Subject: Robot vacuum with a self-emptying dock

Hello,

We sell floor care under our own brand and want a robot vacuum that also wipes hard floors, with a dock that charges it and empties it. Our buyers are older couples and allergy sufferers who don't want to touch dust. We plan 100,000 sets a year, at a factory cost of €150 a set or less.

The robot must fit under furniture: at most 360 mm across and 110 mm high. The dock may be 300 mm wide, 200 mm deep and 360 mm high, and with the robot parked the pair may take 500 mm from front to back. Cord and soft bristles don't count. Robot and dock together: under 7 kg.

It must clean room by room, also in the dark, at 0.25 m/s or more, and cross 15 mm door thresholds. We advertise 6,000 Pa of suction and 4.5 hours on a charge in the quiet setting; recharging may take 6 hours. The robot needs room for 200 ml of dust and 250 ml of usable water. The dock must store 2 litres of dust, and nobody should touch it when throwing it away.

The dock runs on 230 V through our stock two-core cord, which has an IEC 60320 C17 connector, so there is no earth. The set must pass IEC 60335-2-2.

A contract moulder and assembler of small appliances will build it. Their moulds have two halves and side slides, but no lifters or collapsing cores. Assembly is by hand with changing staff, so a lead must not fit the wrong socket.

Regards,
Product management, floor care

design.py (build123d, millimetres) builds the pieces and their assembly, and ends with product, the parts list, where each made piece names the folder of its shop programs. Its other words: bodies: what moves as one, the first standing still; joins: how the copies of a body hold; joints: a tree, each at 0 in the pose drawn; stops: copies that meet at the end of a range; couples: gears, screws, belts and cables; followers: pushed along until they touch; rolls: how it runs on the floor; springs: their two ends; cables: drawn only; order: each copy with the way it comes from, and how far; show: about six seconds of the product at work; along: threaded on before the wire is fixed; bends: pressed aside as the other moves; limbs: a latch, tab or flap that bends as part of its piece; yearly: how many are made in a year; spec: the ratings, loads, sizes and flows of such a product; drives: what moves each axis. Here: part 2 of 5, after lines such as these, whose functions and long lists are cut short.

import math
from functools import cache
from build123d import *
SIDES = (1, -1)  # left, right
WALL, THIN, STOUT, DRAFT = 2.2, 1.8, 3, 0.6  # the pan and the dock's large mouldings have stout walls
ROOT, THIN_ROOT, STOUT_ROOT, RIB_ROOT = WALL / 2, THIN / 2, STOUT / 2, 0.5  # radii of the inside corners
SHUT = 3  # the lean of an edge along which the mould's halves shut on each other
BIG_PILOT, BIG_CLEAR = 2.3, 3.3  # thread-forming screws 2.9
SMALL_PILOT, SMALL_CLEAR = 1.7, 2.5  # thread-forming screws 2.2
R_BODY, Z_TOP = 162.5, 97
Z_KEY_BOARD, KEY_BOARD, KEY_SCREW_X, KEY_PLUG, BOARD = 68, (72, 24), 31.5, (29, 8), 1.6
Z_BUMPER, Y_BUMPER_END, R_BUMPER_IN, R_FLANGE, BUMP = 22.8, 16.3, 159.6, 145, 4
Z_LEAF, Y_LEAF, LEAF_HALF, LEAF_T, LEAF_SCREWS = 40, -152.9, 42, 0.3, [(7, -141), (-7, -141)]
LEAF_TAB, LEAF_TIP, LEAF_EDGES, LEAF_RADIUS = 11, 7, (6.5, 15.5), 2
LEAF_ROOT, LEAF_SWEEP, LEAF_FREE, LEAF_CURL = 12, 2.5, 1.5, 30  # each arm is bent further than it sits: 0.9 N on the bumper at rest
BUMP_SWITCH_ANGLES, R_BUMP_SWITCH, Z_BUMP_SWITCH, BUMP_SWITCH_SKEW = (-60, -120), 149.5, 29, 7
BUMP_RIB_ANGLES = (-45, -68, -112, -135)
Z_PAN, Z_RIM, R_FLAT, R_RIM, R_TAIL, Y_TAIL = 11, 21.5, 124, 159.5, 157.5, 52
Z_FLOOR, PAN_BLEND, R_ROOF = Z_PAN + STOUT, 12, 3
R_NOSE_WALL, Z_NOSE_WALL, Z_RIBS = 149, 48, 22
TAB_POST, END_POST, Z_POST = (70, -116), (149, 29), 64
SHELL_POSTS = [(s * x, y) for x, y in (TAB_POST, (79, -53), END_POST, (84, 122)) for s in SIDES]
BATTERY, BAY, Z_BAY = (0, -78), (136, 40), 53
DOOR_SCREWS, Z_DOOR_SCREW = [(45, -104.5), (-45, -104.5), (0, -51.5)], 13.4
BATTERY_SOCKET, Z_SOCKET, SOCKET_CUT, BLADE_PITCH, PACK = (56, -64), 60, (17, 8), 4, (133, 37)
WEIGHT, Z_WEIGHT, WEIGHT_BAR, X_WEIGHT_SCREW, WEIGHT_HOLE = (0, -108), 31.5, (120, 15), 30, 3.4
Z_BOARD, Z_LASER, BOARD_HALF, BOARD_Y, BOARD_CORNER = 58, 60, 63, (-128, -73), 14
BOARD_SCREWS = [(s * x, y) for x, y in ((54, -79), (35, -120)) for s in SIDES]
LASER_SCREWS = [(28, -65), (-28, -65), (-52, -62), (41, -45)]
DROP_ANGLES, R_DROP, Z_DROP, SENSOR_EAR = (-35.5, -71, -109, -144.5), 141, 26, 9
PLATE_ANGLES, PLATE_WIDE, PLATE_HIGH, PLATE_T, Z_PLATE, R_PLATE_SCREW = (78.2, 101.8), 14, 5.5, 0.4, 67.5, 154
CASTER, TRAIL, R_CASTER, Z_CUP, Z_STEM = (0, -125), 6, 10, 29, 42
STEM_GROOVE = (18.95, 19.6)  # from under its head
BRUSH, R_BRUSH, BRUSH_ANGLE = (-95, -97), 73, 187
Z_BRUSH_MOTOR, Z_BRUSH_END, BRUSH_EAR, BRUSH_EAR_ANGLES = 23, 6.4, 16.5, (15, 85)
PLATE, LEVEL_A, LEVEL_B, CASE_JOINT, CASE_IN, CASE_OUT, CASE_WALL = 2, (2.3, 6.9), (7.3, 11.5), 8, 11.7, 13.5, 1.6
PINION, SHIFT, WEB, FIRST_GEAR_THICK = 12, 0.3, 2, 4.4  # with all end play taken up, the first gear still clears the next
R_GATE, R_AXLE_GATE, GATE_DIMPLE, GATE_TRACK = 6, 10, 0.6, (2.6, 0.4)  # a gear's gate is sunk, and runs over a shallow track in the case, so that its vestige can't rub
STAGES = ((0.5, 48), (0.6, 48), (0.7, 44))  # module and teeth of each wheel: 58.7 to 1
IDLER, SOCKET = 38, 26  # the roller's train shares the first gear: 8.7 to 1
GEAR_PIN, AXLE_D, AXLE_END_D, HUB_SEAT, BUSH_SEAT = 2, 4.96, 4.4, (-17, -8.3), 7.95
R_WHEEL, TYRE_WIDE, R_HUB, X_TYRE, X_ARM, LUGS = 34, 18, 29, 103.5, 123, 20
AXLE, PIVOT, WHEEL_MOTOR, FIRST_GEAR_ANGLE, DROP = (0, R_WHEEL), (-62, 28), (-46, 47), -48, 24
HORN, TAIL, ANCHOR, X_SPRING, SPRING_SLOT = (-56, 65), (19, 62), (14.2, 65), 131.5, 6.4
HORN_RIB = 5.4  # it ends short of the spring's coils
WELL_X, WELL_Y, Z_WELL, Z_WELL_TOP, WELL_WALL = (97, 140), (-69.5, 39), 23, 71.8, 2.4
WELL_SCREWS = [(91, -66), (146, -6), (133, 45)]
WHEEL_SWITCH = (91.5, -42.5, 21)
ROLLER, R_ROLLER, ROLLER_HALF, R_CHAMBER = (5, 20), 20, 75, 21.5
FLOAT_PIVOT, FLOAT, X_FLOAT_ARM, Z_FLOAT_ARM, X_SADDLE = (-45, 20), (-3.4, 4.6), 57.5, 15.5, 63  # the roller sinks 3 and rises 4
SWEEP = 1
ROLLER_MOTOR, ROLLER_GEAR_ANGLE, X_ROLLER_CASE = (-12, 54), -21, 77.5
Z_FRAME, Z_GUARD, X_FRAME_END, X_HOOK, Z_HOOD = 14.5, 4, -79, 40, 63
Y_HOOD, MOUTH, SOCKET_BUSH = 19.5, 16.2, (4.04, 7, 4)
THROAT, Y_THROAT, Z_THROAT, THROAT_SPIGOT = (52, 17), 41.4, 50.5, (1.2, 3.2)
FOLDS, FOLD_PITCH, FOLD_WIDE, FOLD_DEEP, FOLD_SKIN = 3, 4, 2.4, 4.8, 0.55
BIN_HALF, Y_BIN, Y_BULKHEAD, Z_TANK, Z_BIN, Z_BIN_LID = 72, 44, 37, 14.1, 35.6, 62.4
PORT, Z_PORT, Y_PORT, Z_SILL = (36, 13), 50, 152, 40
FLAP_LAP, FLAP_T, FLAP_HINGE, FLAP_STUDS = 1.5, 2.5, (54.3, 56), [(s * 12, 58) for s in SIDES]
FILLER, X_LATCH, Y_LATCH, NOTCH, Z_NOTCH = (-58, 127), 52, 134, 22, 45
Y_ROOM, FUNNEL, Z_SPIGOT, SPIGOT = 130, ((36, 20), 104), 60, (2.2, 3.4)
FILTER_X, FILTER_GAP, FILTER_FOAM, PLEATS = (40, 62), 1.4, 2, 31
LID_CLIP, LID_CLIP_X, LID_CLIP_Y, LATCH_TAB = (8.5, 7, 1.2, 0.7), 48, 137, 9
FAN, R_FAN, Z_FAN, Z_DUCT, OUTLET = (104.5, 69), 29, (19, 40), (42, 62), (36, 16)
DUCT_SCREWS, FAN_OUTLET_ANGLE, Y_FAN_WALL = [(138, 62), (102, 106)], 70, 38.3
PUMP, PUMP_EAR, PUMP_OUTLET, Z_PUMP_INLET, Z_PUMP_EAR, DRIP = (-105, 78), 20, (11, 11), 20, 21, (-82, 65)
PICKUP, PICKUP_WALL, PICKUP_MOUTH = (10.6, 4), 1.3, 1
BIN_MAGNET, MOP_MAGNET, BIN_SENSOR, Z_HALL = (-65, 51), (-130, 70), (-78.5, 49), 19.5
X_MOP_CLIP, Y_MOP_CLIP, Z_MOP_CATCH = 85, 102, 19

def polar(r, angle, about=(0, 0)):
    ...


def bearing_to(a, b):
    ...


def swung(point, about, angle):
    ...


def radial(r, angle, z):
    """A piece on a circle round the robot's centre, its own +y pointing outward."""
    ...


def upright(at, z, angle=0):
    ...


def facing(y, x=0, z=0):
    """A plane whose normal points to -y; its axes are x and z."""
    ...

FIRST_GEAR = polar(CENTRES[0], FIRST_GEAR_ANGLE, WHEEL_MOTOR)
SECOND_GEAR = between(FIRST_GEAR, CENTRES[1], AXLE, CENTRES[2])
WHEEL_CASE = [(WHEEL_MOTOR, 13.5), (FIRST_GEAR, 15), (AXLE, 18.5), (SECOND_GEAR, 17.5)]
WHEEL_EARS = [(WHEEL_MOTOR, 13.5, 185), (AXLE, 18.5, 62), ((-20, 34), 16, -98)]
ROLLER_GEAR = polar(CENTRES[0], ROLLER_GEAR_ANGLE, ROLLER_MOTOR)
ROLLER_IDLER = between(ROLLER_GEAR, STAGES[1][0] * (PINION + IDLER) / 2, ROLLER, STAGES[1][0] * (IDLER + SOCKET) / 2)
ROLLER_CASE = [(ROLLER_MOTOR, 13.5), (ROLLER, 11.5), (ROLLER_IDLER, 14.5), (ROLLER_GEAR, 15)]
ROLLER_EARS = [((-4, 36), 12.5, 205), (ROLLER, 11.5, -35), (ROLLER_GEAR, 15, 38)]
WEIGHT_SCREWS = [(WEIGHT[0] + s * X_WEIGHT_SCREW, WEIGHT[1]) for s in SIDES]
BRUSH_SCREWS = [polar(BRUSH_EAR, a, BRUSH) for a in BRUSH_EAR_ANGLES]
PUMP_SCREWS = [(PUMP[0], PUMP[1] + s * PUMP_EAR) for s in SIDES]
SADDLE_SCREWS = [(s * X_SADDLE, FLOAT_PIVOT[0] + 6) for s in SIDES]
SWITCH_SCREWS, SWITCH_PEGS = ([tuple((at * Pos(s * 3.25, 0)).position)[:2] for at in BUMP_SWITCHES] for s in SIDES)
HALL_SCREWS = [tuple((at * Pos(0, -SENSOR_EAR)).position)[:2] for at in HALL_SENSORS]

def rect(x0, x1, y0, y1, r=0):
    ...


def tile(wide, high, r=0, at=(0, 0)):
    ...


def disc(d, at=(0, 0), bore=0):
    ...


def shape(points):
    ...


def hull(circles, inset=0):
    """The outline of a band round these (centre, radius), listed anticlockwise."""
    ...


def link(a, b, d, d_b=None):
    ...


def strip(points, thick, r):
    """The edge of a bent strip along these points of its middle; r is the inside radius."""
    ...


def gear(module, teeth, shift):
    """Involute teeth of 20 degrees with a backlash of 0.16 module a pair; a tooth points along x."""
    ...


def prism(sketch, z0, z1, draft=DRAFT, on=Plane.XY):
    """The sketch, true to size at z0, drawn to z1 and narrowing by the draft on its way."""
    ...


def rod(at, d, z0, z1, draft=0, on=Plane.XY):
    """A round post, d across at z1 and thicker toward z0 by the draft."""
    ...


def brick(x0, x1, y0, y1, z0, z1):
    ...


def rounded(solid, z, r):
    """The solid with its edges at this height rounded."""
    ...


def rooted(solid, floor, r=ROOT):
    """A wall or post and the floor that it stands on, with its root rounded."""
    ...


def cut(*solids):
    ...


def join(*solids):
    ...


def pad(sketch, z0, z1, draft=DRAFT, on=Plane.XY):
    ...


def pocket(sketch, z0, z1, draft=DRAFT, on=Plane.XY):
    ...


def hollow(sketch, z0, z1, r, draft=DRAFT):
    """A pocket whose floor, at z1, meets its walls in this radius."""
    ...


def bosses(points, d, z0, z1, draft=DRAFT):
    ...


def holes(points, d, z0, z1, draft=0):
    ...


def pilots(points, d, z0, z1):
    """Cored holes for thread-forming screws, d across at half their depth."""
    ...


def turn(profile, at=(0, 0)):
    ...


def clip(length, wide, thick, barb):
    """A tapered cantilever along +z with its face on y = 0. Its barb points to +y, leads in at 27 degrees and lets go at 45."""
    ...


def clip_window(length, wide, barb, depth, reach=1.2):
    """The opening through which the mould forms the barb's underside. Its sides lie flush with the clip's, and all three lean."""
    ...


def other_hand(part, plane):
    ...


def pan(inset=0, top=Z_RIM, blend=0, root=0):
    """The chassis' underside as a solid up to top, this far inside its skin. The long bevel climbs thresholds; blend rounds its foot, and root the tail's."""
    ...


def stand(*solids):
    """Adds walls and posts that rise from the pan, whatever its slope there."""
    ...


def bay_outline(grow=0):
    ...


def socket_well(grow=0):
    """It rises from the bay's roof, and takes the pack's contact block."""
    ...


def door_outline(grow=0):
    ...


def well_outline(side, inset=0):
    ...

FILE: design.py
def roller_opening():
    return rect(X_FRAME_END - 6, X_ROLLER_CASE + 18, -24.5, 34.5, 2)


def bin_bay():
    return rounded(prism(rect(-BIN_HALF - 0.9, BIN_HALF + 0.9, Y_BULKHEAD + 2.9, 200, 2), Z_POST + 1, Z_FLOOR), Z_FLOOR, ROOT)


def bay_mouth():
    """Where the tail's rim steps down to the bay's floor."""
    return prism(rect(-BIN_HALF - 0.5, BIN_HALF + 0.5, 135, 200), Z_FLOOR, Z_RIM + 1, -10)


def switch_clip(at, base):
    """The clip of an upright microswitch, on its inboard side, and its window."""
    x, y, z = at
    place, length = upright((x - math.copysign(2.95, x), y), base, -math.copysign(90, x)), z + 5.55 - base
    return clip(length, 4.2, 1.2, 0.6).moved(place), clip_window(length, 4.2, 0.6, STOUT + 1).moved(place)


def switch_seat(at, base):
    x, y, z = at
    hook, window = switch_clip(at, base)
    pad(tile(9, 16, 1, (x, y)), base - 1, z + 1.4)
    pocket(tile(6, 13, at=(x, y)), z + 2, z - 1.5, 0)
    pocket(tile(3.4, 6.8, at=(x - math.copysign(3.9, x), y)), z + 2, base)
    cut(window)
    join(hook)


def make_chassis():
    roof, tail_y = Z_BAY + 2, swung(TAIL, PIVOT, -DROP)[0]
    drops = [radial(R_DROP, a, 0) for a in DROP_ANGLES]
    drop_screws = [polar(R_DROP - SENSOR_EAR, a) for a in DROP_ANGLES]
    well_screws = [(s * x, y) for x, y in WELL_SCREWS for s in SIDES]
    mounts = (BOARD_SCREWS, BOARD_SCREWS[2:], Z_BOARD), (LASER_SCREWS, LASER_SCREWS[3:], Z_LASER)
    with BuildPart() as p:
        join(pan())
        cut(pan(STOUT, 30, PAN_BLEND, ROOT))
        # what rises from the pan, with its roots rounded: nose wall and wheel wells, posts, caster cup and the pockets of the drop sensors
        nose_wall = prism(disc(2 * R_NOSE_WALL + 4.2, bore=2 * R_NOSE_WALL - 0.4) & rect(-200, 200, -200, WELL_Y[0] - 5), Z_PAN, Z_NOSE_WALL)
        posts = [rod((0, 0), 9.6, Z_PAN, Z_POST, DRAFT).moved(upright(at, 0, bearing_to((0, 0), at))) for at in SHELL_POSTS[:6]]
        for group in ([nose_wall, *(prism(well_outline(s), Z_PAN, Z_WELL) for s in SIDES)],
                      [*posts, *(rod(at, 6.4, Z_PAN, z - 7, DRAFT) for _, tall, z in mounts for at in tall), rod(BRUSH, 14, Z_PAN, Z_BRUSH_MOTOR, DRAFT)],
                      [rounded(rod(CASTER, 43, Z_PAN, Z_CUP + 2, DRAFT), Z_CUP + 2, R_ROOF), *(prism(tile(17.6, 9.6, 1.5), Z_PAN, Z_DROP).moved(at) for at in drops)]):
            stand(*group)
            fillet(p.edges(Select.NEW), ROOT)
        stand(*(rooted(rod(at, 9.6, Z_FLOOR - 1, Z_POST, DRAFT), rod(at, 14, Z_FLOOR - 1.2, Z_FLOOR)) for at in SHELL_POSTS[6:]))
        join(rooted(rounded(prism(bay_outline(2), Z_FLOOR, roof), roof, R_ROOF), prism(door_outline(2), Z_PAN + 1.5, Z_FLOOR + 0.8, 0)))  # battery bay, on its sill
        join(rounded(prism(socket_well(2), Z_BAY, Z_SOCKET + 2), Z_SOCKET + 2, RIB_ROOT + 2))
        # in the nose wall, the seats of the leaf spring and the bump switches
        pocket(rect(-13, 13, -160, -140), 50, Z_LEAF)
        cut(*(prism(tile(16, 16), 50, Z_BUMP_SWITCH).moved(radial(R_BUMP_SWITCH, a, 0)) for a in BUMP_SWITCH_ANGLES))
        stand(*(rod(at, 4, Z_PAN, Z_BUMP_SWITCH, DRAFT) for at in SWITCH_SCREWS + SWITCH_PEGS))
        bosses(SWITCH_PEGS, 1.85, Z_BUMP_SWITCH, Z_BUMP_SWITCH + 4, 0)
        pilots(SWITCH_SCREWS, 1.4, Z_BUMP_SWITCH, Z_BUMP_SWITCH - 5.5)
        for angle in BUMP_RIB_ANGLES:  # these take a knock on the bumper's lower half
            reach = R_BUMPER_IN + BUMP * math.sin(math.radians(angle))
            stand(prism(rect(-1.2, 1.2, R_NOSE_WALL + 1, reach), Z_PAN, Z_LEAF).moved(radial(0, angle, 0)))
        # ribs that tie the posts together
        ties = [(CASTER, BOARD_SCREWS[2]), (BOARD_SCREWS[2], TAB_POST), (TAB_POST, (61, -97)), ((68, -72), SHELL_POSTS[2])]
        ribs = [link((s * a[0], a[1]), (s * b[0], b[1]), 1.8) for a, b in ties for s in SIDES]
        ribs += [rect(x - 0.9, x + 0.9, -57, -26.5) for x in (-24, 24)] + [rect(69, 126, -78.9, -77.1)]
        stand(*(prism(rib, Z_PAN, Z_RIBS) for rib in ribs))
        stand(*(prism(rect(s * END_POST[0] - 1.3, s * END_POST[0] + 1.3, Y_BUMPER_END - 2, END_POST[1] - 3.6), Z_PAN, Z_POST) for s in SIDES))  # under the bumper's end tabs
        # caster cup and battery bay
        bosses([CASTER], 8, Z_CUP, Z_STEM)
        bosses(LEAF_SCREWS, 4.6, Z_CUP + 1, Z_LEAF)
        cut(rounded(rod(CASTER, 39, Z_PAN - 1, Z_CUP, DRAFT), Z_CUP, ROOT))
        bosses(DOOR_SCREWS, 12.4, Z_FLOOR, Z_DOOR_SCREW + 4)
        bosses(DOOR_SCREWS, 6, Z_FLOOR, Z_DOOR_SCREW + 12)
        pocket(door_outline(0.3), Z_PAN - 1, Z_PAN + 2, 0)
        hollow(bay_outline(), Z_PAN, Z_BAY, ROOT)
        holes(DOOR_SCREWS, 9.2, Z_PAN, Z_DOOR_SCREW + 2, DRAFT)
        pilots(DOOR_SCREWS, BIG_PILOT, Z_DOOR_SCREW + 2, Z_DOOR_SCREW + 10.7)
        hollow(socket_well(), Z_BAY - 2, Z_SOCKET, RIB_ROOT)
        pocket(tile(*SOCKET_CUT, 1, BATTERY_SOCKET), Z_SOCKET - 1, Z_SOCKET + 3, 0)
        long, wide = (size / 2 + 0.2 for size in PACK)  # ribs lead the pack on to the socket's blades
        guides = [*(rect(s * long, s * (long + 2), BATTERY[1] - 0.9, BATTERY[1] + 0.9) for s in SIDES),
                  *(rect(x - 0.9, x + 0.9, BATTERY[1] + s * wide, BATTERY[1] + s * (wide + 2)) for s in SIDES for x in (-38, 38))]
        join(*(prism(guide, Z_BAY + 0.5, Z_PAN + 8) for guide in guides))
        # the counterweight's bosses, each tied to the bay
        bosses(WEIGHT_SCREWS, 6.2, Z_FLOOR - 1, Z_WEIGHT)
        for x, y in WEIGHT_SCREWS:
            pad(rect(x - 0.9, x + 0.9, y, BATTERY[1] - BAY[1] / 2 - 0.5), Z_FLOOR - 0.5, Z_WEIGHT)
        pilots(WEIGHT_SCREWS, BIG_PILOT, Z_WEIGHT, Z_FLOOR)
        # the posts are cored from below
        holes(SHELL_POSTS, 6.4, Z_PAN - 1, Z_POST - 2, DRAFT)
        holes(SHELL_POSTS, BIG_CLEAR, Z_POST - 3, Z_POST + 1)
        for screws, tall, z in mounts:
            bosses(screws, 4.6, min(z - 6.8, Z_BAY + 0.5), z)
            bosses(tall, 4.65, z - 7.5, z - 6.4)
            holes(tall, 3.6, Z_PAN - 1, z - 8.5, DRAFT)
            pilots(screws, SMALL_PILOT, z, z - 5.8)
        # drop sensors and side brush
        stand(*(rod(at, 4.4, Z_PAN, Z_DROP, DRAFT) for at in drop_screws))
        cut(*(prism(tile(14.8, 6.8), Z_DROP + 1, Z_PAN - 1).moved(at) for at in drops))
        pilots(drop_screws, SMALL_PILOT, Z_DROP, Z_DROP - 10)
        stand(*(rod(at, 4.6, Z_PAN, Z_BRUSH_MOTOR, DRAFT) for at in BRUSH_SCREWS))
        holes([BRUSH], 10, Z_BRUSH_MOTOR + 1, Z_PAN - 1, DRAFT)
        pilots(BRUSH_SCREWS, SMALL_PILOT, Z_BRUSH_MOTOR, Z_BRUSH_MOTOR - 7)
        # wheel wells: a ledge that stops the dropping arm, and the pocket of the wheel switch
        stand(*(rod(at, 5.8, Z_PAN, Z_WELL, DRAFT) for at in well_screws))
        for side in SIDES:
            x, y, z = WHEEL_SWITCH
            pocket(well_outline(side, 1.9) - rect(side * X_ARM, side * 150, tail_y - 2, tail_y + 1.5), Z_WELL + 1, Z_PAN - 1)
            switch_seat((side * x, y, z), Z_FLOOR)
            pocket(tile(2.6, 20, at=(side * x, y - 3.6)), z + 2, Z_FLOOR)  # for its pins and their leads
        bosses([(x, y) for x, y in well_screws if abs(x) > R_FLAT], 5.4, Z_WELL - 3, Z_WELL - 9.6)  # cover the screws' points
        pilots(well_screws, BIG_PILOT, Z_WELL, Z_WELL - 8.2)
        # roller opening, with saddles for the frame's pivot pins and pads under its arms
        pocket(roller_opening(), Z_PAN - 1, Z_FLOOR + 1, 0)
        (y, z), rest = FLOAT_PIVOT, swung((-26.5, Z_FLOAT_ARM), FLOAT_PIVOT, FLOAT[0])
        for side in SIDES:
            x = side * X_SADDLE
            pad(rect(x - 3, x + 3, y - 4, y + 9, 1), Z_FLOOR - 1, z + 1.7)
            pocket(rect(x - side * 4, x + side * 1.9, y - 1.65, y + 1.65), z + 2, z - 1.5)
            pad(rect(side * X_FLOAT_ARM - 2.5, side * X_FLOAT_ARM + 2.5, rest[0] - 3, rest[0]), Z_FLOOR - 1, rest[1], 0)
        pilots(SADDLE_SCREWS, SMALL_PILOT, z + 1.7, Z_FLOOR)
        # bin bay
        cut(bay_mouth())
        walls = prism(rect(-BIN_HALF - 3, BIN_HALF + 3, Y_BULKHEAD, 200, 2.5) & disc(2 * R_TAIL - 1), Z_FLOOR - 1, Z_POST)
        join(walls, rooted(walls, brick(-BIN_HALF - 5, BIN_HALF + 5, Y_BULKHEAD - 2, R_BODY, Z_FLOOR - 1.2, Z_FLOOR)) & pan(STOUT / 2))
        cut(bin_bay())
        pocket(tile(THROAT[0] + 5.4, 10, at=(0, Y_BULKHEAD)), Z_POST + 1, Z_THROAT - THROAT[1] / 2 - 2.4)
        pocket(tile(10, OUTLET[0] + 10, at=(BIN_HALF + 2, FAN[1])), Z_POST + 1, Z_DUCT[0] - 2.5)
        pocket(tile(10, 10.4, at=(-BIN_HALF - 2, PUMP[1])), Z_POST + 1, Z_PUMP_INLET - 4.6)
        # with the bay and the left wheel frame these wall off the fan's quarter, so that its air leaves by the vents and not toward the floor
        for y, x0, x1, coaming in ((Y_FAN_WALL, BIN_HALF - 1, WELL_X[0] + 0.4, 1.8), (END_POST[1], 156, WELL_X[1] + 0.3, -1.3)):
            stand(prism(rect(x0, x1, y - 1.3, y + 1.3), Z_PAN, Z_POST) - rod(END_POST, 8, Z_PAN, Z_POST + 1), prism(rect(x1 - coaming, x1 + coaming, y - 1.2, y + 0.6), Z_PAN, Z_WELL - 0.2))
        pad(disc(2 * R_BODY - 2 * WALL - 1, bore=2 * R_TAIL - 3) & rect(BIN_HALF + 4, 200, Y_TAIL + 1, 200), Z_RIM, Z_RIM - 2)
        # fan, pump, the sensors for bin and mop, drip spout and the holes for the mop's clips
        pad(disc(33.4, FAN, 30.2), Z_FLOOR - 1, Z_FLOOR + 2, 0)
        stand(*(rod(at, 4.4, Z_PAN, Z_DUCT[0], DRAFT) for at in DUCT_SCREWS))
        pilots(DUCT_SCREWS, SMALL_PILOT, Z_DUCT[0], Z_DUCT[0] - 16)
        bosses(PUMP_SCREWS, 4.6, Z_FLOOR - 1, Z_PUMP_EAR)
        pilots(PUMP_SCREWS, SMALL_PILOT, Z_PUMP_EAR, Z_FLOOR)
        stand(*(rod(at, 4.4, Z_PAN, Z_HALL, DRAFT) for at in HALL_SCREWS))
        pilots(HALL_SCREWS, SMALL_PILOT, Z_HALL, Z_HALL - 6)
        bosses([DRIP], 3.3, Z_FLOOR - 1, Z_FLOOR + 7)
        holes([DRIP], 1.5, Z_FLOOR + 7, Z_PAN - 1, DRAFT)
        for side in SIDES:
            pad(rect(side * X_MOP_CLIP, side * (X_MOP_CLIP + 2.2), Y_MOP_CLIP - 5, Y_MOP_CLIP + 5), Z_FLOOR - 1, Z_MOP_CATCH)
            pocket(rect(side * (X_MOP_CLIP - 3), side * (X_MOP_CLIP + 0.05), Y_MOP_CLIP - 4.3, Y_MOP_CLIP + 4.3), Z_PAN - 1, Z_FLOOR + 1, 0)
        pilots(LEAF_SCREWS, SMALL_PILOT, Z_LEAF, Z_LEAF - 8)
        holes([CASTER], 4.1, Z_CUP - 1, Z_STEM + 1, DRAFT)
    return p.part


def make_battery_door():
    with BuildPart() as p:
        pad(door_outline(), Z_PAN, Z_PAN + 2, 0)
        for x in (-50, -17, 17, 50):  # the pack lies on these
            pad(tile(1.2, BAY[1] - 2, at=(x, BATTERY[1])), Z_PAN + 1, Z_PAN + 3, 0)
        bosses(DOOR_SCREWS, 8.8, Z_PAN + 1, Z_DOOR_SCREW + 2)
        holes(DOOR_SCREWS, 6, Z_PAN, Z_DOOR_SCREW, DRAFT)
        holes(DOOR_SCREWS, BIG_CLEAR, Z_PAN - 1, Z_DOOR_SCREW + 3)
    return p.part


def make_battery_pad():
    with BuildPart() as p:
        pad(tile(70, 30, 2), 0, 3, 0)
    return p.part


def make_counterweight():
    """Square bar in the nose: it keeps the caster on the floor when tank and bin are full"""
    long, side = WEIGHT_BAR
    with BuildPart() as p:
        pad(tile(long, side), 0, side, 0)
        holes([(s * X_WEIGHT_SCREW, 0) for s in SIDES], WEIGHT_HOLE, -1, side + 1)
    return p.part


def make_pivot_cap():
    """Shuts a saddle of the roller frame's pivot; its lip keeps it from turning."""
    with BuildPart() as p:
        pad(rect(-2.9, 2.9, -10, 4.6, 0.5), 0, 2, 0)
        pad(rect(-2.3, 2.3, 3.1, 4.5), 0, -2.5, 0)
        holes([(0, 0)], SMALL_CLEAR, -1, 3)
    return p.part


def leaf_line():
    """The middle of the leaf's left half, seen from above: its root, its heel on the bumper, and its tip."""
    root = (LEAF_ROOT, Y_LEAF + LEAF_T / 2)
    heel = polar(LEAF_HALF - LEAF_ROOT, -LEAF_SWEEP, root)
    return [root, heel, polar(LEAF_TIP, LEAF_CURL, heel)]


def make_bumper_spring():
    """Its tab lies on z = 0; the leaf hangs in front, its arms lean forward, and their tips curve back along the bumper."""
    t, r = LEAF_T, LEAF_RADIUS
    front, back = Y_LEAF + t / 2, LEAF_SCREWS[0][1] + 4
    with BuildPart() as p:
        pad(strip([(back, t / 2), (front, t / 2), (front, -LEAF_EDGES[0] - 1)], t, r), -LEAF_TAB, LEAF_TAB, 0, Plane.YZ)
        pad(strip([*((-x, y) for x, y in leaf_line()[::-1]), *leaf_line()], t, r), -LEAF_EDGES[1], -LEAF_EDGES[0], 0)
        holes(LEAF_SCREWS, SMALL_CLEAR, -1, 1)
    return p.part


def make_charge_plate():
    """Its face looks along +y; the tab is screwed up against z = 0."""
    t = PLATE_T
    with BuildPart() as p:
        pad(strip([(-3, -t / 2), (R_BODY - R_PLATE_SCREW - 0.2, -t / 2), (R_BODY - R_PLATE_SCREW - 0.2, PLATE_HIGH)], t, t), -PLATE_WIDE / 2, PLATE_WIDE / 2, 0, Plane.YZ)
        holes([(0, 0)], SMALL_CLEAR, -1, 1)
    return p.part


def board_outline():
    (front, back), x, c = BOARD_Y, BOARD_HALF, BOARD_CORNER
    return [(-x, back), (-x, front + c), (c - x, front), (x - c, front), (x, front + c), (x, back)]


def make_main_board():
    with BuildPart() as p:
        pad(shape(board_outline()), 0, BOARD, 0)
        holes(BOARD_SCREWS, 2.7, -1, 3)
    return p.part


def make_key_board():
    with BuildPart() as p:
        pad(tile(*KEY_BOARD), 0, BOARD, 0)
        holes([(s * KEY_SCREW_X, 0) for s in SIDES], 2.7, -1, 3)
    return p.part


# ---------------------------------------------------------------- pins, knurled where they are pressed into plastic

PINS = {"gear": (GEAR_PIN, 14, (0.3, 2.4)), "pivot": (4, 43, (40.6, 42.7)), "float": (3, 10, (0.9, 4.9)), "roller": (3, 12, (0.4, 5.3)), "caster": (3, 20, (4, 16)),
        "hinge": (3, 14, (3.6, 10.4)), "contact": (3, 27.4, (0.4, 6.4))}  # diameter, length and knurl
PIN_HEADS = {"pivot": (6, 1), "contact": (5, 1)}  # across and high


def pin_profile(kind):
    d, long, _ = PINS[kind]
    head, high = PIN_HEADS.get(kind, (0, 0))
    end = [(d / 2, long), (head / 2, long), (head / 2, long + high - 0.3), (head / 2 - 0.3, long + high)] if head else [(d / 2, long - 0.3), (d / 2 - 0.15, long)]
    lead_in = 0.4 if head else 0.15
    return [(0, 0), (d / 2 - lead_in, 0), (d / 2, max(lead_in, 0.3)), *end, (0, long + high)]


def make_pin(kind):
    with BuildPart() as p:
        turn(pin_profile(kind))
    return p.part


# ---------------------------------------------------------------- caster

def caster_keyhole():
    """As (y, z): the roller's pin clips into it from below, and is pulled out to clear hair."""
    return disc(3.14, (TRAIL, R_CASTER)) + shape([(TRAIL + s * w, R_CASTER - d) for s, w, d in ((1, 1.38, 0), (-1, 1.38, 0), (-1, 1.48, 3), (-1, 1.9, 8), (1, 1.9, 8), (1, 1.48, 3))])


def make_caster_fork():
    top = Z_CUP - 3.4
    with BuildPart() as p:
        pad(disc(37.4), top - 2.4, top, 0)
        bosses([(0, 0)], 8, top - 1, Z_CUP, 0)
        ramp = prism(shape([(-16, top), (-16, 16), (TRAIL - 3, 3), (TRAIL + 3, 3), (TRAIL + 6, 6.5), (TRAIL + 6, top)]), -12, 12, 0, Plane.YZ)
        for side in SIDES:  # the legs carry the nose up a threshold until the roller can climb it
            join(ramp & prism(rect(side * 7.1, side * 9.9, -15.5, TRAIL + 5.5, 1), top - 1, 2))
        holes([(0, 0)], 3.94, top - 3, Z_CUP + 1)
        pocket(caster_keyhole(), -12, 12, 0, Plane.YZ)
    return p.part


def make_caster_roller():
    with BuildPart() as p:
        turn([(1.48, -7), (3.6, -7), (3.7, -1), (7.6, -1), (7.8, -6.6), (R_CASTER - 0.8, -6.6), (R_CASTER - 0.2, -3), (R_CASTER, 0), (R_CASTER - 0.2, 3), (R_CASTER - 0.8, 6.6),
              (7.8, 6.6), (7.6, 1), (3.7, 1), (3.6, 7), (1.48, 7)])
    return p.part


def stem_profile():
    top = STEM_GROOVE[0] + 2.5
    return [(0, -1.4), (3.2, -1.4), (3.5, -1.1), (3.5, 0), (2, 0), (2, top - 0.5), (1.7, top), (0, top)]


def make_caster_stem():
    """Headed; the groove for an E-clip DIN 6799 3.2 is rolled in."""
    with BuildPart() as p:
        turn(stem_profile())
        pocket(disc(5, bore=3.22), *STEM_GROOVE, 0)
    return p.part


def make_e_clip():
    """DIN 6799 3.2"""
    with BuildPart() as p:
        pad(disc(7.3, bore=3.2) - shape([(0, -1.35), (1, -1.35), (5, -2.4), (5, 2.4), (1, 1.35), (0, 1.35)]), 0, 0.6, 0)
    return p.part


# ---------------------------------------------------------------- gears and their cases

def motor_pinion(bore):
    with BuildPart() as p:
        pad(gear(STAGES[0][0], PINION, SHIFT), 0, LEVEL_A[1] - LEVEL_A[0], 0)
        holes([(0, 0)], bore, -1, 6)
    return p.part


def make_wheel_pinion():
    return motor_pinion(1.96)


def make_roller_pinion():
    return motor_pinion(2.26)


def web(module, teeth, hub, z0, z1):
    """Thins a gear between hub and rim."""
    pocket(disc(module * teeth - 3.1 * module - 3.2, bore=hub), z0, z1, 3)


def cluster_gear(stage, thick):
    (module, teeth), pinion_module = STAGES[stage], STAGES[stage + 1][0]
    with BuildPart() as p:
        pad(gear(module, teeth, -SHIFT), 0, thick, 0)
        pad(gear(pinion_module, PINION, SHIFT), thick, LEVEL_B[1] - LEVEL_A[0], 0)
        web(module, teeth, 5.4, 0, thick - WEB)
        holes([(0, 0)], GEAR_PIN + 0.1, -1, 10)
    return p.part


def make_first_gear():
    return cluster_gear(0, FIRST_GEAR_THICK)


def make_second_gear():
    return cluster_gear(1, LEVEL_B[1] - LEVEL_B[0])


def make_axle_gear():
    module, teeth = STAGES[2]
    with BuildPart() as p:
        pad(gear(module, teeth, -SHIFT), LEVEL_A[0], LEVEL_A[1] - 0.4, 0)
        web(module, teeth, 8.4, LEVEL_A[1] - 0.4, LEVEL_A[0] + 2.2)
        holes([(R_AXLE_GATE, 0)], 2.6, LEVEL_A[0], LEVEL_A[0] + GATE_DIMPLE, 10)
        bosses([(0, 0)], 8.2, LEVEL_A[0] + 1, LEVEL_B[0] + 1)
        holes([(0, 0)], AXLE_D - 0.08, 0, CASE_OUT)
    return p.part


def axle_profile():
    r, end, collar, tip = AXLE_D / 2, AXLE_END_D / 2, LEVEL_A[0], HUB_SEAT[0]
    return [(0, tip), (end - 0.3, tip), (end, tip + 0.5), (end, HUB_SEAT[1]), (r, HUB_SEAT[1] + 0.5), (r, 0.2), (3.3, 0.2), (3.5, 0.4), (3.5, collar - 0.2), (3.3, collar), (r, collar),
            (r, CASE_OUT - 0.5), (r - 0.3, CASE_OUT), (0, CASE_OUT)]


def make_wheel_axle():
    """Headed, and knurled for the hub at one end and for the last gear behind its collar."""
    with BuildPart() as p:
        turn(axle_profile())
    return p.part


def make_idler_gear():
    module = STAGES[1][0]
    with BuildPart() as p:
        pad(gear(module, IDLER, -SHIFT), *LEVEL_B, 0)
        web(module, IDLER, 5.4, LEVEL_B[1], LEVEL_B[0] + WEB)
        bosses([(0, 0)], 4.6, LEVEL_B[0], LEVEL_A[0])
        holes([(0, 0)], GEAR_PIN + 0.1, 0, 12)
    return p.part


def make_socket_gear():
    """Drives the roller's square end."""
    tip = CASE_IN + SOCKET_BUSH[2] - 0.6
    with BuildPart() as p:
        pad(gear(STAGES[1][0], SOCKET, SHIFT), *LEVEL_B, 0)
        turn([(0, -1.7), (5.5, -1.7), (5.86, -1.3), (5.93, PLATE + 1), (6.8, PLATE + 1), (6.9, LEVEL_B[0]), (0, LEVEL_B[0])])
        turn([(0, LEVEL_B[1]), (1.97, LEVEL_B[1]), (1.97, tip - 0.3), (1.75, tip), (0, tip)])
        holes([(0, 0)], 2.4, tip, tip - GATE_DIMPLE, 10)
        pocket(tile(6.4, 6.4, 0.5), -1.7, LEVEL_B[0] + 1.6)
    return p.part


def case_screws(ears):
    return [polar(r + 2.4, angle, centre) for centre, r, angle in ears]


def case_outline(case, ears):
    return hull(case).fuse(*(link(centre, at, 5.8) for (centre, _, _), at in zip(ears, case_screws(ears))))


def gate_track(at, r, z, way):
    wide, deep = GATE_TRACK
    pocket(disc(2 * r + wide, at, 2 * r - wide), z, z + way * deep, 10)

def gear_room(case, ears, motor, boss, pitch, toward, screw, pins):
    """On a plate: the wall round the gears, the cover's screw holes, the motor's seat and the holes for the gear pins."""
    pad(case_outline(case, ears), PLATE, CASE_JOINT, 1.5)
    hollow(hull(case, CASE_WALL), CASE_JOINT, PLATE, CASE_WALL / 2, 1.5)
    holes(motor_screws(motor, pitch, toward), 2 * screw + 0.2, PLATE + 1, PLATE)  # seats of their heads
    gate_track(pins[0], R_GATE, PLATE, -1)
    pilots(case_screws(ears), SMALL_PILOT, CASE_JOINT, PLATE - 0.8)
    holes([motor], boss + 0.1, -1, PLATE + 1)
    holes(motor_screws(motor, pitch, toward), screw + 0.3, -1, PLATE + 0.01)
    holes(pins, GEAR_PIN - 0.02, -1, PLATE + 1)


def motor_screws(motor, pitch, toward):
    return [polar(pitch / 2, toward + s * 90, motor) for s in SIDES]


def gear_cover(case, ears, pins, stub_at, stub):
    with BuildPart() as p:
        pad(case_outline(case, ears), CASE_JOINT, CASE_JOINT + THIN, 1.5)
        pad(hull(case, 0.1), CASE_JOINT + 1, CASE_OUT, 1.5)
        hollow(hull(case, CASE_WALL), CASE_JOINT, CASE_IN, CASE_WALL / 2, 1.5)
        gate_track(pins[1], R_GATE, CASE_IN, 1)
        holes(case_screws(ears), SMALL_CLEAR, CASE_JOINT - 1, CASE_OUT)
        holes(pins, GEAR_PIN + 0.1, CASE_JOINT, CASE_OUT + 1)
        holes([stub_at], stub, CASE_JOINT, CASE_OUT + 1)
    return p.part


# ---------------------------------------------------------------- wheel module

def arm_outline():
    return Compound([case_outline(WHEEL_CASE, WHEEL_EARS).fuse(link(PIVOT, (-36, 38), 9, 22), link((-47, 50), HORN, 15, 6), link((-17, 50), TAIL, 13, 6))])


@cache
def make_left_wheel_arm():
    """Gear case and trailing arm in one; x and y are the robot's y and z."""
    tube = (WELL_X[0] + WELL_WALL + 0.5 - X_ARM, WELL_X[1] - WELL_WALL - 0.5 - X_ARM)
    with BuildPart() as p:
        pad(arm_outline(), 0, PLATE, 0)
        pad(link((-17, 50), TAIL, 12.6, 5.9) - hull(WHEEL_CASE, 0.5), PLATE - 0.5, PLATE + 1, 0)  # the tail meets both stops
        gear_room(WHEEL_CASE, WHEEL_EARS, WHEEL_MOTOR, 6.4, 17, FIRST_GEAR_ANGLE, 3, [FIRST_GEAR, SECOND_GEAR])
        for toward in (WHEEL_MOTOR, polar(10, -90, FIRST_GEAR)):  # ribs from the pivot to the case
            pad(link(PIVOT, toward, 2.2) - hull(WHEEL_CASE, 1), PLATE - 0.5, CASE_JOINT - 0.4)
        pad(link(HORN, WHEEL_MOTOR, 3) - hull(WHEEL_CASE, 1), PLATE - 0.5, HORN_RIB)  # props the horn against the spring's steady pull
        bosses([PIVOT], 7.8, 0.5, tube[0])
        bosses([PIVOT], 7.8, 0.5, tube[1])
        holes([PIVOT], 4.1, tube[0], 1, DRAFT)
        holes([PIVOT], 4.1, tube[1], 1, DRAFT)
        holes([PIVOT], 4.1, tube[1] + 0.1, tube[1] - 0.8, 35)  # lead-in
        bosses([HORN], 3.9, 1, CASE_OUT)  # it ends so near the frame that the spring can't slip off
        bosses([AXLE], 12, 0.5, -8)
        fillet(p.edges(Select.NEW), PLATE / 2)
        gate_track(AXLE, R_AXLE_GATE, PLATE, -1)
        holes([AXLE], BUSH_SEAT, -8, PLATE + 1)  # reamed
    return p.part


def make_right_wheel_arm():
    return other_hand(make_left_wheel_arm(), Plane.XZ)


@cache
def make_left_gear_cover():
    return gear_cover(WHEEL_CASE, WHEEL_EARS, [FIRST_GEAR, SECOND_GEAR], AXLE, 5.05)


def make_right_gear_cover():
    return other_hand(make_left_gear_cover(), Plane.XZ)


def motor_gap():
    """The motor swings in this gap of the frame's inner wall."""
    return prism(rect(WELL_X[0] - 30, WELL_X[0] + 4, -58.8, -25), Z_WELL - 1, 61.5)


def spring_slot():
    """Once the arm is on its pivot, the spring is hooked to horn and anchor from above through this slot."""
    return prism(rect(X_SPRING - SPRING_SLOT / 2 - 0.05, X_SPRING + SPRING_SLOT / 2 + 0.05, HORN[0] - 4.8, ANCHOR[0] + 5.8), ANCHOR[1], Z_WELL_TOP + 1, -SHUT)


def pivot_holes():
    """In the inner wall, and with a lead-in in the outer."""
    (inner, outer), hole = WELL_X, lambda x0, x1: rod(PIVOT, 3.97, x0, x1, on=Plane.YZ)
    return [hole(inner + 3, inner - 30), hole(outer - 3, outer + 30).fuse(rod(PIVOT, 3.9, outer + 0.1, outer - 0.6, 35, Plane.YZ))]


@cache
def make_left_wheel_frame():
    ceiling = Z_WELL_TOP - WELL_WALL
    with BuildPart() as p:
        pad(well_outline(1), Z_WELL, Z_WELL_TOP)
        for x, y in WELL_SCREWS:
            inner = (min(max(x, WELL_X[0] + 4), WELL_X[1] - 4), min(max(y, WELL_Y[0] + 4), WELL_Y[1] - 4))
            pad(link(inner, (x, y), 7), Z_WELL, Z_WELL + 2, 0)
        hollow(well_outline(1, WELL_WALL), Z_WELL, ceiling, ROOT)
        cut(motor_gap())
        pad(tile(5, 3, at=(X_ARM + 2, TAIL[0])), ceiling + 1, TAIL[1] + 3)  # upper stop of the arm
        cheeks = (X_SPRING - SPRING_SLOT / 2 - THIN, X_SPRING - SPRING_SLOT / 2), (X_SPRING + SPRING_SLOT / 2, WELL_X[1] - 1.5)
        for x0, x1 in cheeks:
            pad(rect(x0, x1, ANCHOR[0] - 4, ANCHOR[0] + 4), ceiling + 1, ANCHOR[1] - 3)
        cut(spring_slot())
        join(rod(ANCHOR, 3.9, cheeks[0][0] + 0.5, cheeks[1][0] + 1, on=Plane.YZ))
        holes(WELL_SCREWS, BIG_CLEAR, Z_WELL - 1, Z_WELL + 3)
        cut(*pivot_holes())
    return p.part


def make_right_wheel_frame():
    return other_hand(make_left_wheel_frame(), Plane.YZ)


def hub_rim():
    """The hub's outside, with the keys that lock the tread."""
    return prism(disc(2 * R_HUB).cut(*(disc(2, polar(R_HUB + 0.2, 30 * k + 15)) for k in range(12))), TYRE_WIDE, 0)


def make_wheel_hub():
    face, end = (X_ARM + z - X_TYRE for z in HUB_SEAT)
    seat = face + 2
    with BuildPart() as p:
        join(hub_rim())
        hollow(disc(2 * R_HUB - 5), TYRE_WIDE, seat, THIN_ROOT)
        hollow(disc(2 * R_HUB - 5.4), 0, face, THIN_ROOT, 2)
        bosses([(0, 0)], 9, seat - 1, end)
        fillet(p.edges(Select.NEW), THIN_ROOT)
        with PolarLocations(0, 6):
            pad(rect(4, R_HUB - 2, -0.7, 0.7), seat - 1, seat + 5.5)
        holes([(0, 0)], AXLE_END_D - 0.06, 0, end + 1)
    return p.part


def make_tyre():
    """Two staggered rows of lugs, moulded over the hub."""
    half, pitch = TYRE_WIDE / 2, 360 / LUGS
    with BuildPart() as p:
        for z, turned in ((0, 0), (TYRE_WIDE, pitch / 2)):
            gaps = (shape([polar(r, a + w) for r, w in ((R_WHEEL - 1.8, -2), (R_WHEEL + 1, -3), (R_WHEEL + 1, 3), (R_WHEEL - 1.8, 2))]) for a in (turned + pitch * k + pitch / 4 for k in range(LUGS)))
            pad(disc(2 * R_WHEEL).cut(*gaps), half, z)
        cut(hub_rim())
    return p.part


def spring_ends():
    return polar(2.05, 0, HORN), polar(2, 180, ANCHOR)


def make_wheel_spring():
    with BuildPart() as p:
        pad(disc(5.6, bore=4.2), 0, math.dist(*spring_ends()), 0)
    return p.part


# ---------------------------------------------------------------- roller module

def chamber_section(grow=0, low=Z_FRAME):
    """Across the roller's chamber, as (y, z)."""
    (y, z), r = ROLLER, R_CHAMBER + grow
    with BuildSketch() as s:
        with BuildLine():
            ThreePointArc((y + r, z), (y, z + r), (y - r, z))
            Polyline((y - r, z), (y - r - 0.1, low), (y + r + 0.1, low), (y + r, z))
        make_face()
    return s.sketch


def frame_body(grow, low, root=0):
    """Trough and suction hood; grow is measured from their inside, and root rounds the hood and the trough's closed end."""
    trough = prism(chamber_section(grow, low), -90, 90, 0, Plane.YZ) & prism(rect(X_FRAME_END + 2 - grow, X_ROLLER_CASE + 8, -40, 50), low, 70)
    hood = shape([(-4 - grow, 30), (Y_HOOD - 2 + grow - 0.15, 30), (Y_HOOD - 2 + grow - 0.5, Z_HOOD - 2 + grow), (12 - grow / 2, Z_HOOD - 2 + grow), (-3.5 - grow, 43)])
    hood = prism(hood, -40, 40, 0, Plane.YZ) & prism(tile(THROAT[0] + 6 + 2 * grow, 100), 20, 70)
    if root:
        trough = trough.fillet(root, trough.faces().sort_by(Axis.X)[0].edges().sort_by(Axis.Z)[1:])
        hood = hood.fillet(root, hood.edges().filter_by_position(Axis.Z, 31, Z_HOOD))
    return trough.fuse(hood)


def throat_opening(grow=0):
    return tile(THROAT[0] + 2 * grow, THROAT[1] + 2 * grow, 3 + grow, (0, Z_THROAT))


def bearing_notch():
    return prism(rect(X_FRAME_END - 30, X_FRAME_END + 4, ROLLER[0] - 5.7, ROLLER[0] + 5.7), Z_FRAME - 1, ROLLER[1] + 5.6)


def make_roller_frame():
    y, z = FLOAT_PIVOT
    with BuildPart() as p:
        join(frame_body(2, Z_FRAME))
        pad(rect(X_FRAME_END + 0.5, X_ROLLER_CASE + 1, ROLLER[0] - 25, ROLLER[0] + 25), Z_FRAME, Z_FRAME + 2, 0)  # flange for the guard's hooks
        for side in SIDES:
            pad(tile(4, ROLLER[0] - 15 - (y - 4), at=(side * X_FLOAT_ARM, (ROLLER[0] - 15 + y - 4) / 2)), Z_FLOAT_ARM, z + 4.5)
            cut(rod(FLOAT_PIVOT, 2.97, side * (X_FLOAT_ARM - 3), side * (X_FLOAT_ARM + 3), on=Plane.YZ))
        cut(frame_body(0, Z_FRAME - 1, THIN_ROOT), brick(X_ROLLER_CASE, 100, -50, 50, 0, 80))
        pad(throat_opening(THROAT_SPIGOT[0]), 1, -THROAT_SPIGOT[1], on=facing(Y_HOOD))
        pocket(throat_opening(), -4, 4, 0, facing(Y_HOOD))
        cut(bearing_notch())
    return p.part


def roller_case_outline():
    return Compound([case_outline(ROLLER_CASE, ROLLER_EARS).fuse(chamber_section(2))])


def make_roller_gear_case():
    with BuildPart() as p:
        pad(roller_case_outline(), 0, PLATE, 0)
        gear_room(ROLLER_CASE, ROLLER_EARS, ROLLER_MOTOR, 10, 16, ROLLER_GEAR_ANGLE, 2.5, [ROLLER_GEAR, ROLLER_IDLER])
        pad((chamber_section(-0.1) - chamber_section(-1.1, 0)) & rect(-50, 50, ROLLER[1], 60), 0.5, -1.6, 0)  # spigot into the frame
        holes([ROLLER], 14, -1, PLATE + 1)
    return p.part


def make_socket_bush():
    with BuildPart() as p:
        turn([(6.03, 0), (6.85, 0), (7.03, 0.4), (7.03, PLATE), (8.2, PLATE), (8.2, PLATE + 0.8), (6.03, PLATE + 0.8)])
    return p.part


def make_roller_gear_cover():
    """Its blind boss holds the oiled bush that the socket gear's stub runs in."""
    _, d, long = SOCKET_BUSH
    with BuildPart() as p:
        add(gear_cover(ROLLER_CASE, ROLLER_EARS, [ROLLER_GEAR, ROLLER_IDLER], ROLLER, d - 0.04))
        bosses([ROLLER], d + 3.6, CASE_OUT - 1, CASE_IN + long + 1.2, 1.5)
        holes([ROLLER], d - 0.04, CASE_JOINT, CASE_IN + long)
    return p.part


def guard_clips():
    base = Z_GUARD + THIN
    length, places = Z_FRAME + 2.65 - base, [upright((s * X_HOOK, ROLLER[0] + w * 25.3), base, 90 + 90 * w) * Rot(-DRAFT, 0, 0) for s in SIDES for w in SIDES]
    return [(clip(length, 8, 1.5, 0.8).moved(at), clip_window(length, 8, 0.8, THIN + 1).moved(at)) for at in places]


def make_roller_guard():
    y, top, x0, x1 = ROLLER[0], Z_GUARD + THIN, X_FRAME_END - 0.5, X_ROLLER_CASE - 0.2
    with BuildPart() as p:
        pad(rect(x0 - 0.3, x1, y - 27.3, y + 27.3, 2), Z_GUARD, top, 0)
        pad(rect(x0, x1 - 0.1, y - 24.8, y + 24.8), top - 1, Z_FRAME)
        fillet(p.edges(Select.NEW).filter_by(Axis.X), THIN_ROOT)
        with BuildSketch(mode=Mode.PRIVATE) as room:
            add(rect(x0 + THIN + 1.2, x1 - THIN + 0.1, y - 23, y + 23))
            with Locations(*((side * X_HOOK, y + way * 23) for side in SIDES for way in SIDES)):  # the wall steps in behind each clip
                Rectangle(15, 3.6, mode=Mode.SUBTRACT)
        hollow(room.sketch, Z_FRAME + 1, top, THIN_ROOT)
        pocket(rect(-ROLLER_HALF - 0.5, ROLLER_HALF + 0.5, y - MOUTH, y + MOUTH, 1), 0, top + 1, 0)
        pocket(rect(ROLLER_HALF - 1, x1 + 1, y - 7, y + 7), Z_FRAME + 1, Z_FRAME - 1, 0)  # clears the socket
        for side in SIDES:
            for way in SIDES:
                pocket(tile(11, 4, at=(side * X_HOOK, y + way * 25)), Z_FRAME + 1, top)
        ski = [(-26, Z_GUARD), (-26, top), (-27.3, top), (-34, Z_GUARD + 5), (-34, Z_GUARD + 3.7), (-27.3, Z_GUARD)]  # rides up thresholds and rugs
        pad(shape([(y + u, z) for u, z in ski]), x0 + 3, x1 - 3, 0, Plane.YZ)
        skid = prism(shape([(y - 24, top - 1), (y - 24, Z_GUARD), (y - 8, SWEEP), (y + 8, SWEEP), (y + 24, Z_GUARD), (y + 24, top - 1)]), -90, 90, 0, Plane.YZ)
        for x in (x0 + 1.5, x1 - 0.9):  # the frame rides on these, and they set how far the floor bends blades and bristles
            join(skid & prism(tile(1.6, 60, at=(x, y)), top - 1, -1))
        for hook, window in guard_clips():
            cut(window)
            join(hook)
    return p.part


def scraper_section():
    return [(0, Z_GUARD), (0.2, SWEEP - 0.2), (0.8, SWEEP - 0.2), (1.3, Z_GUARD - 1), (6, Z_GUARD - 1), (6, Z_GUARD)]


def make_scraper_lip():
    """Its thin blade wipes the floor behind the roller."""
    with BuildPart() as p:
        pad(shape(scraper_section()), 2 - ROLLER_HALF, ROLLER_HALF - 2, 0, Plane.YZ)
    return p.part


def make_roller_tube():
    with BuildPart() as p:
        pad(disc(16, bore=13), 2 - ROLLER_HALF, ROLLER_HALF - 2, 0)
    return p.part


def chevron(section):
    """The section drawn along the roller, twisting one way to the middle and back again."""
    half = Solid.extrude_linear_with_rotation(section.face(), (0, 0, 0), (0, 0, ROLLER_HALF - 2), 40)
    return half.fuse(half.mirror(Plane.XY))


def bristle_foot():
    """One side of the dovetail, as (along the radius, across)."""
    return [(9.5, 1.5), (11.5, 1.1)]


def make_roller_blades():
    """Three blades, and between them three channels that key the bristle rows."""
    channel = [(8.6, 2.8), (11.5, 2.3), *bristle_foot()[::-1]]
    with BuildPart() as p:
        pad(disc(18.8, bore=16), 2 - ROLLER_HALF, ROLLER_HALF - 2, 0)
        with PolarLocations(0, 3):
            add(chevron(shape([(8.6, -0.9), (R_ROLLER, -0.5), (R_ROLLER, 0.5), (8.6, 0.9)])))
        with PolarLocations(0, 3, 60):
            add(chevron(shape([*channel, *((r, -w) for r, w in channel[::-1])])))
    return p.part


def make_bristle_row():
    edge = [*bristle_foot(), (R_ROLLER - 0.05, 1.4)]
    with BuildPart() as p:
        add(chevron(shape([*edge, *((r, -w) for r, w in edge[::-1])])))
    return p.part


def roller_plug():
    turn([(0, 0), (11, 0), (11, -2), (6.45, -2), (6.45, -5), (6.1, -9), (4.8, -9), (4.6, -2), (0, -2)])


def make_drive_plug():
    with BuildPart() as p:
        roller_plug()
        pad(tile(6.24, 6.24, 0.7), 0, 2.4)
        pad(tile(6.18, 6.18, 0.7), 2.4, 7.5, 6)  # tapered, so that the roller can swing out
        holes([(0, 0)], 2.4, -2, 5, DRAFT)
    return p.part


def make_idle_plug():
    with BuildPart() as p:
        roller_plug()
        bosses([(0, 0)], 6, -1, -7)
        holes([(0, 0)], 2.97, 1, -5.5)
    return p.part


def make_bearing_block():
    with BuildPart() as p:
        pad(rect(-8, 8, -5.5, 8, 1), 0, 1.5, 0)
        pad(tile(11, 11, 0.5), 1, 6.5)
        holes([(0, 0)], 5.97, 0, 4)
        holes([(0, 0)], 3.4, 3, 7)
    return p.part


def throat_folds():
    start = Y_THROAT - Y_BULKHEAD + 2
    return [(start + k * FOLD_PITCH, start + k * FOLD_PITCH + FOLD_WIDE) for k in range(FOLDS)]


def make_throat():
    """A bellows of 35 Shore A that follows the roller frame with about 0.5 N a mm. Its grooved collar sits in the bulkhead, and its cuff is stretched over the hood's spigot."""
    long, groove, (spigot, reach) = Y_THROAT - Y_HOOD, Y_THROAT - Y_BULKHEAD - 0.2, THROAT_SPIGOT
    ring = lambda out, inner: tile(THROAT[0] + 2 * out, THROAT[1] + 2 * out, 3 + out) - tile(THROAT[0] + 2 * inner, THROAT[1] + 2 * inner, 3 + inner)
    with BuildPart() as p:
        pad(ring(FOLD_SKIN, 0), 0, long - reach - 0.1, 0)
        pad(ring(0.9, 0), 0, -2, 0)  # the foam gasket is stretched over this
        pad(ring(2.2, 0), 0, groove, 0)
        pad(ring(3.6, 0), 0, 1.2, 0)
        pad(ring(3.6, 0), groove, groove + 1.2, 0)
        for start, end in throat_folds():
            pad(ring(FOLD_DEEP, 0), start, end, 0)
            pocket(ring(FOLD_DEEP - FOLD_SKIN, -1), start + FOLD_SKIN, end - FOLD_SKIN, 0)
        pad(ring(spigot + 1.2, 0), long - reach - 0.8, long, 0)
        pocket(ring(spigot - 0.2, -1), long - reach - 0.1, long, 0)
    return p.part


def make_throat_gasket():
    with BuildPart() as p:
        pad(tile(THROAT[0] + 10.4, THROAT[1] + 10.4, 8.2) - tile(THROAT[0] + 1.4, THROAT[1] + 1.4, 3.7), 0, 4, 0)
    return p.part


# ---------------------------------------------------------------- bin, tank and air

def bin_outline(inset=0):
    with BuildSketch() as s:
        add(rect(inset - BIN_HALF, BIN_HALF - inset, Y_BIN + inset, 200) & disc(2 * (R_BODY - 0.2 - inset)))
        fillet(s.vertices(), max(3.5 - inset, 0.5))
    return s.sketch


def bin_taper(z):
    """How far the walls of bin and tank have drawn in at this height."""
    return (Z_BIN_LID - z) * math.tan(math.radians(DRAFT))


VALVE_SEAT, X_FILTER_SEAL = 7.5 - BIN_HALF, sum(FILTER_X) / 2


def valve_bore(out=1):
    return rod((PUMP[1], Z_PUMP_INLET), 6, -BIN_HALF - out, VALVE_SEAT + 0.5, DRAFT, Plane.YZ)


def make_water_tank():
    top = bin_taper(Z_BIN)
    with BuildPart() as p:
        pad(bin_outline(top), Z_BIN, Z_TANK)
        fillet(p.edges().group_by(Axis.Z)[0], 1.5)
        hollow(bin_outline(top + THIN), Z_BIN, Z_TANK + THIN, THIN_ROOT)
        for x in (-24, 24):  # baffles against sloshing
            pad(tile(1.7, 76, at=(x, 98)), Z_TANK + 1, Z_BIN - 2.5)
            fillet(p.edges(Select.NEW), RIB_ROOT)
        pad(rect(1 - BIN_HALF, VALVE_SEAT, PUMP[1] - 5.5, PUMP[1] + 5.5), Z_TANK + 1, Z_PUMP_INLET + 5.5)
        cut(valve_bore())
        pad(link(BIN_MAGNET, (1.2 - BIN_HALF, Y_BIN + 1.2), 9.6) & bin_outline(THIN / 2 + 0.3), Z_TANK + 1, Z_TANK + 4.2 + THIN)  # for the magnet that tells the robot that the bin is in
        holes([BIN_MAGNET], 6.1, Z_TANK, Z_TANK + 4.2)
    return p.part


def pickup_outline():
    """About the valve's axis, down to the tank's floor."""
    half = PICKUP[0] / 2
    return rect(-half, half, Z_TANK + THIN - Z_PUMP_INLET, half)


def make_tank_pickup():
    """A hood, bonded over the valve. It is open only at the tank's floor, so that the pump draws the water down to there."""
    half, deep, floor = PICKUP[0] / 2 - PICKUP_WALL, PICKUP[1], Z_TANK + THIN - Z_PUMP_INLET
    with BuildPart() as p:
        pad(pickup_outline(), 0, deep, SHUT)
        hollow(rect(-half, half, floor - 2, half, 0.8), 0, deep - PICKUP_WALL, RIB_ROOT, SHUT)
        pocket(rect(RIB_ROOT - half, half - RIB_ROOT, floor - 2, floor + PICKUP_MOUTH), 0, deep + 1, SHUT)
    return p.part


def dust_room(inset=0):
    """Its rear walls run together toward the emptying port. The latch, the finger grip and the filler lie outside it."""
    (x_funnel, x_port), y_funnel = FUNNEL
    x, front, back = BIN_HALF - THIN, Y_BIN + THIN, Y_PORT - THIN
    with BuildSketch() as s:
        add(shape([(-x, front), (x, front), (x, Y_ROOM), (x_funnel, Y_ROOM), (x_port, back), (-x_port, back), (-x, y_funnel)]))
        if inset:
            offset(amount=-inset, kind=Kind.INTERSECTION)
        fillet(s.vertices().filter_by(lambda v: abs(v.X - x_funnel) > 8), max(4 - inset, 0.5))
    return s.sketch


def bin_openings():
    """(way out, the room) of the inlet; of the emptying port, with the tunnel that its flap swings in; and of the filter's outlet and the clips' windows."""
    wide, high = PORT
    tunnel = rect(-wide / 2 - FLAP_LAP - 0.8, wide / 2 + FLAP_LAP + 0.8, Z_SILL - FLAP_LAP - 0.4, Z_BIN_LID - THIN, 2)
    port = prism(rect(-wide / 2, wide / 2, Z_SILL, Z_SILL + high, 2) + [disc(2.6, at) for at in FLAP_STUDS], 0, 4, 0, facing(Y_PORT + 1)).fuse(prism(tunnel, -20, 0, DRAFT, facing(Y_PORT)))
    catch = Z_BIN_LID - LID_CLIP[0] + 0.6
    window = rect(LID_CLIP_Y - 4, LID_CLIP_Y + 4, catch - 3.5, catch)
    return [("-Y", prism(throat_opening(), -3, 25, 0, facing(Y_BIN))), ("+Y", port),
            ("+X", prism(tile(*OUTLET, 2, (FAN[1], sum(Z_DUCT) / 2 - 1)) + window, BIN_HALF - 3, BIN_HALF + 25, 0, Plane.YZ)), ("-X", prism(window, 3 - BIN_HALF, -BIN_HALF - 25, 0, Plane.YZ))]


def finger_notches():
    """A thumb reaches the latch through one; a finger hooks behind the sill of the other, and draws the bin out."""
    return [prism(rect(s * (X_LATCH - NOTCH / 2), s * (X_LATCH + NOTCH / 2), 142, 200), Z_BIN_LID + 1, Z_NOTCH, SHUT) for s in SIDES]


def make_dust_bin():
    floor, tunnel = Z_BIN + THIN, PORT[0] / 2 + FLAP_LAP + 0.8 + THIN
    with BuildPart() as p:
        pad(bin_outline(), Z_BIN_LID, Z_BIN)
        hollow(dust_room(), Z_BIN_LID, floor, THIN_ROOT)
        with BuildSketch(mode=Mode.PRIVATE) as corner_rooms:
            add(bin_outline(THIN) & (rect(-80, -tunnel - 1, FUNNEL[1] + 5, 170) + rect(tunnel + 1, 80, Y_ROOM + THIN, 170)))
            add(dust_room(-THIN), mode=Mode.SUBTRACT)
            fillet(corner_rooms.vertices().filter_by(lambda v: v.Y < Y_LATCH or abs(v.X) < X_LATCH), 1.5)
        hollow(corner_rooms.sketch, Z_BIN_LID, floor, THIN_ROOT)
        cut(*finger_notches())
        pad(rect(X_LATCH - 0.9, X_LATCH + 0.9, Y_ROOM + 1, 146.7), floor - 1, Z_BIN_LID - 3)  # stops the latch's tab before its tongue is overbent
        for side in SIDES:  # lugs for the lid's clips
            pad(tile(9, 1.6, at=(side * LID_CLIP_X, Y_BIN)), Z_BIN_LID, Z_BIN_LID - LID_CLIP[0] + 0.6)
        pad(bin_outline(bin_taper(Z_BIN) + THIN + 0.1) - bin_outline(THIN + 1.6), floor - 1, Z_BIN - 1.5, 0)  # locates it on the tank for welding
        for x in (FILTER_X[0] - 1, FILTER_X[1] + 1):  # the filter's slot
            for y0, y1 in ((Y_BIN + 1, Y_BIN + THIN + 3.5), (Y_ROOM - 3.5, Y_ROOM + 0.8)):
                pad(rect(x - 0.9, x + 0.9, y0, y1), floor - 1, Z_SPIGOT - 0.5)
        bosses([FILLER], 15.6, floor - 1, Z_BIN_LID)
        holes([FILLER], 12, Z_BIN_LID, Z_BIN - 1, DRAFT)
        cut(*(room for _, room in bin_openings()))
    return p.part


def lid_clips():
    """Two clips in front and one at each rear corner, all outside the dust room, each with its window."""
    length, wide, thick, barb = LID_CLIP
    rows = [*(((s * LID_CLIP_X, Y_BIN - 0.85), 0, 1.2) for s in SIDES), *(((s * (BIN_HALF - THIN - 0.2), LID_CLIP_Y), -90 * s, 2.4) for s in SIDES)]
    places = [(upright(at, Z_BIN_LID, angle) * Rot(0, 180, 0), reach) for at, angle, reach in rows]
    return [(clip(length, wide, thick, barb).moved(at), clip_window(length, wide, barb, THIN + 1, reach).moved(at)) for at, reach in places]


def make_bin_lid():
    top = Z_BIN_LID + THIN
    catch = math.sqrt((R_BODY - WALL - 0.5) ** 2 - (X_LATCH + 5) ** 2) - 0.2
    with BuildPart() as p:
        pad(bin_outline() + [tile(10, 4.4, at=(s * LID_CLIP_X, Y_BIN)) for s in SIDES], Z_BIN_LID, top, 0)
        pad(dust_room(SPIGOT[0]) - dust_room(SPIGOT[1]), top - 1, Z_SPIGOT, 0)  # carries the seal
        pad(rect(X_FILTER_SEAL - 0.7, X_FILTER_SEAL + 0.7, Y_BIN + THIN + 3, Y_ROOM - 3), top - 1, Z_SPIGOT, 0)  # presses into the filter's foam
        for x in (-5.7, 5.7):  # the latch is a tongue of the lid; a thumb on its tab bends it down
            pocket(rect(X_LATCH + x - 0.7, X_LATCH + x + 0.7, Y_LATCH, 170), Z_BIN_LID - 1, top + 1, 0)
        pad(shape([(catch - 5, top - 0.5), (catch, top - 0.5), (catch, top + 1.4), (catch - 1, top + 1.4), (catch - 5, top)]), X_LATCH - 4.9, X_LATCH + 4.9, 0, Plane.YZ)
        pad(rect(X_LATCH - 4.9, X_LATCH + 4.9, 148.4, 151), top - 1, Z_BIN_LID - LATCH_TAB)
        holes([FILLER], 15, Z_BIN_LID - 1, top + 1)
        for hook, window in lid_clips():
            cut(window)
            join(hook)
    return p.part


def make_tank_plug():
    with BuildPart() as p:
        turn([(0.65, 1.7), (7.2, 1.7), (7.2, 0), (6.35, 0), (6.35, -4), (5.8, -6), (4.4, -6), (4.4, -0.2), (0.65, -0.2)])  # the small hole vents the tank
    return p.part
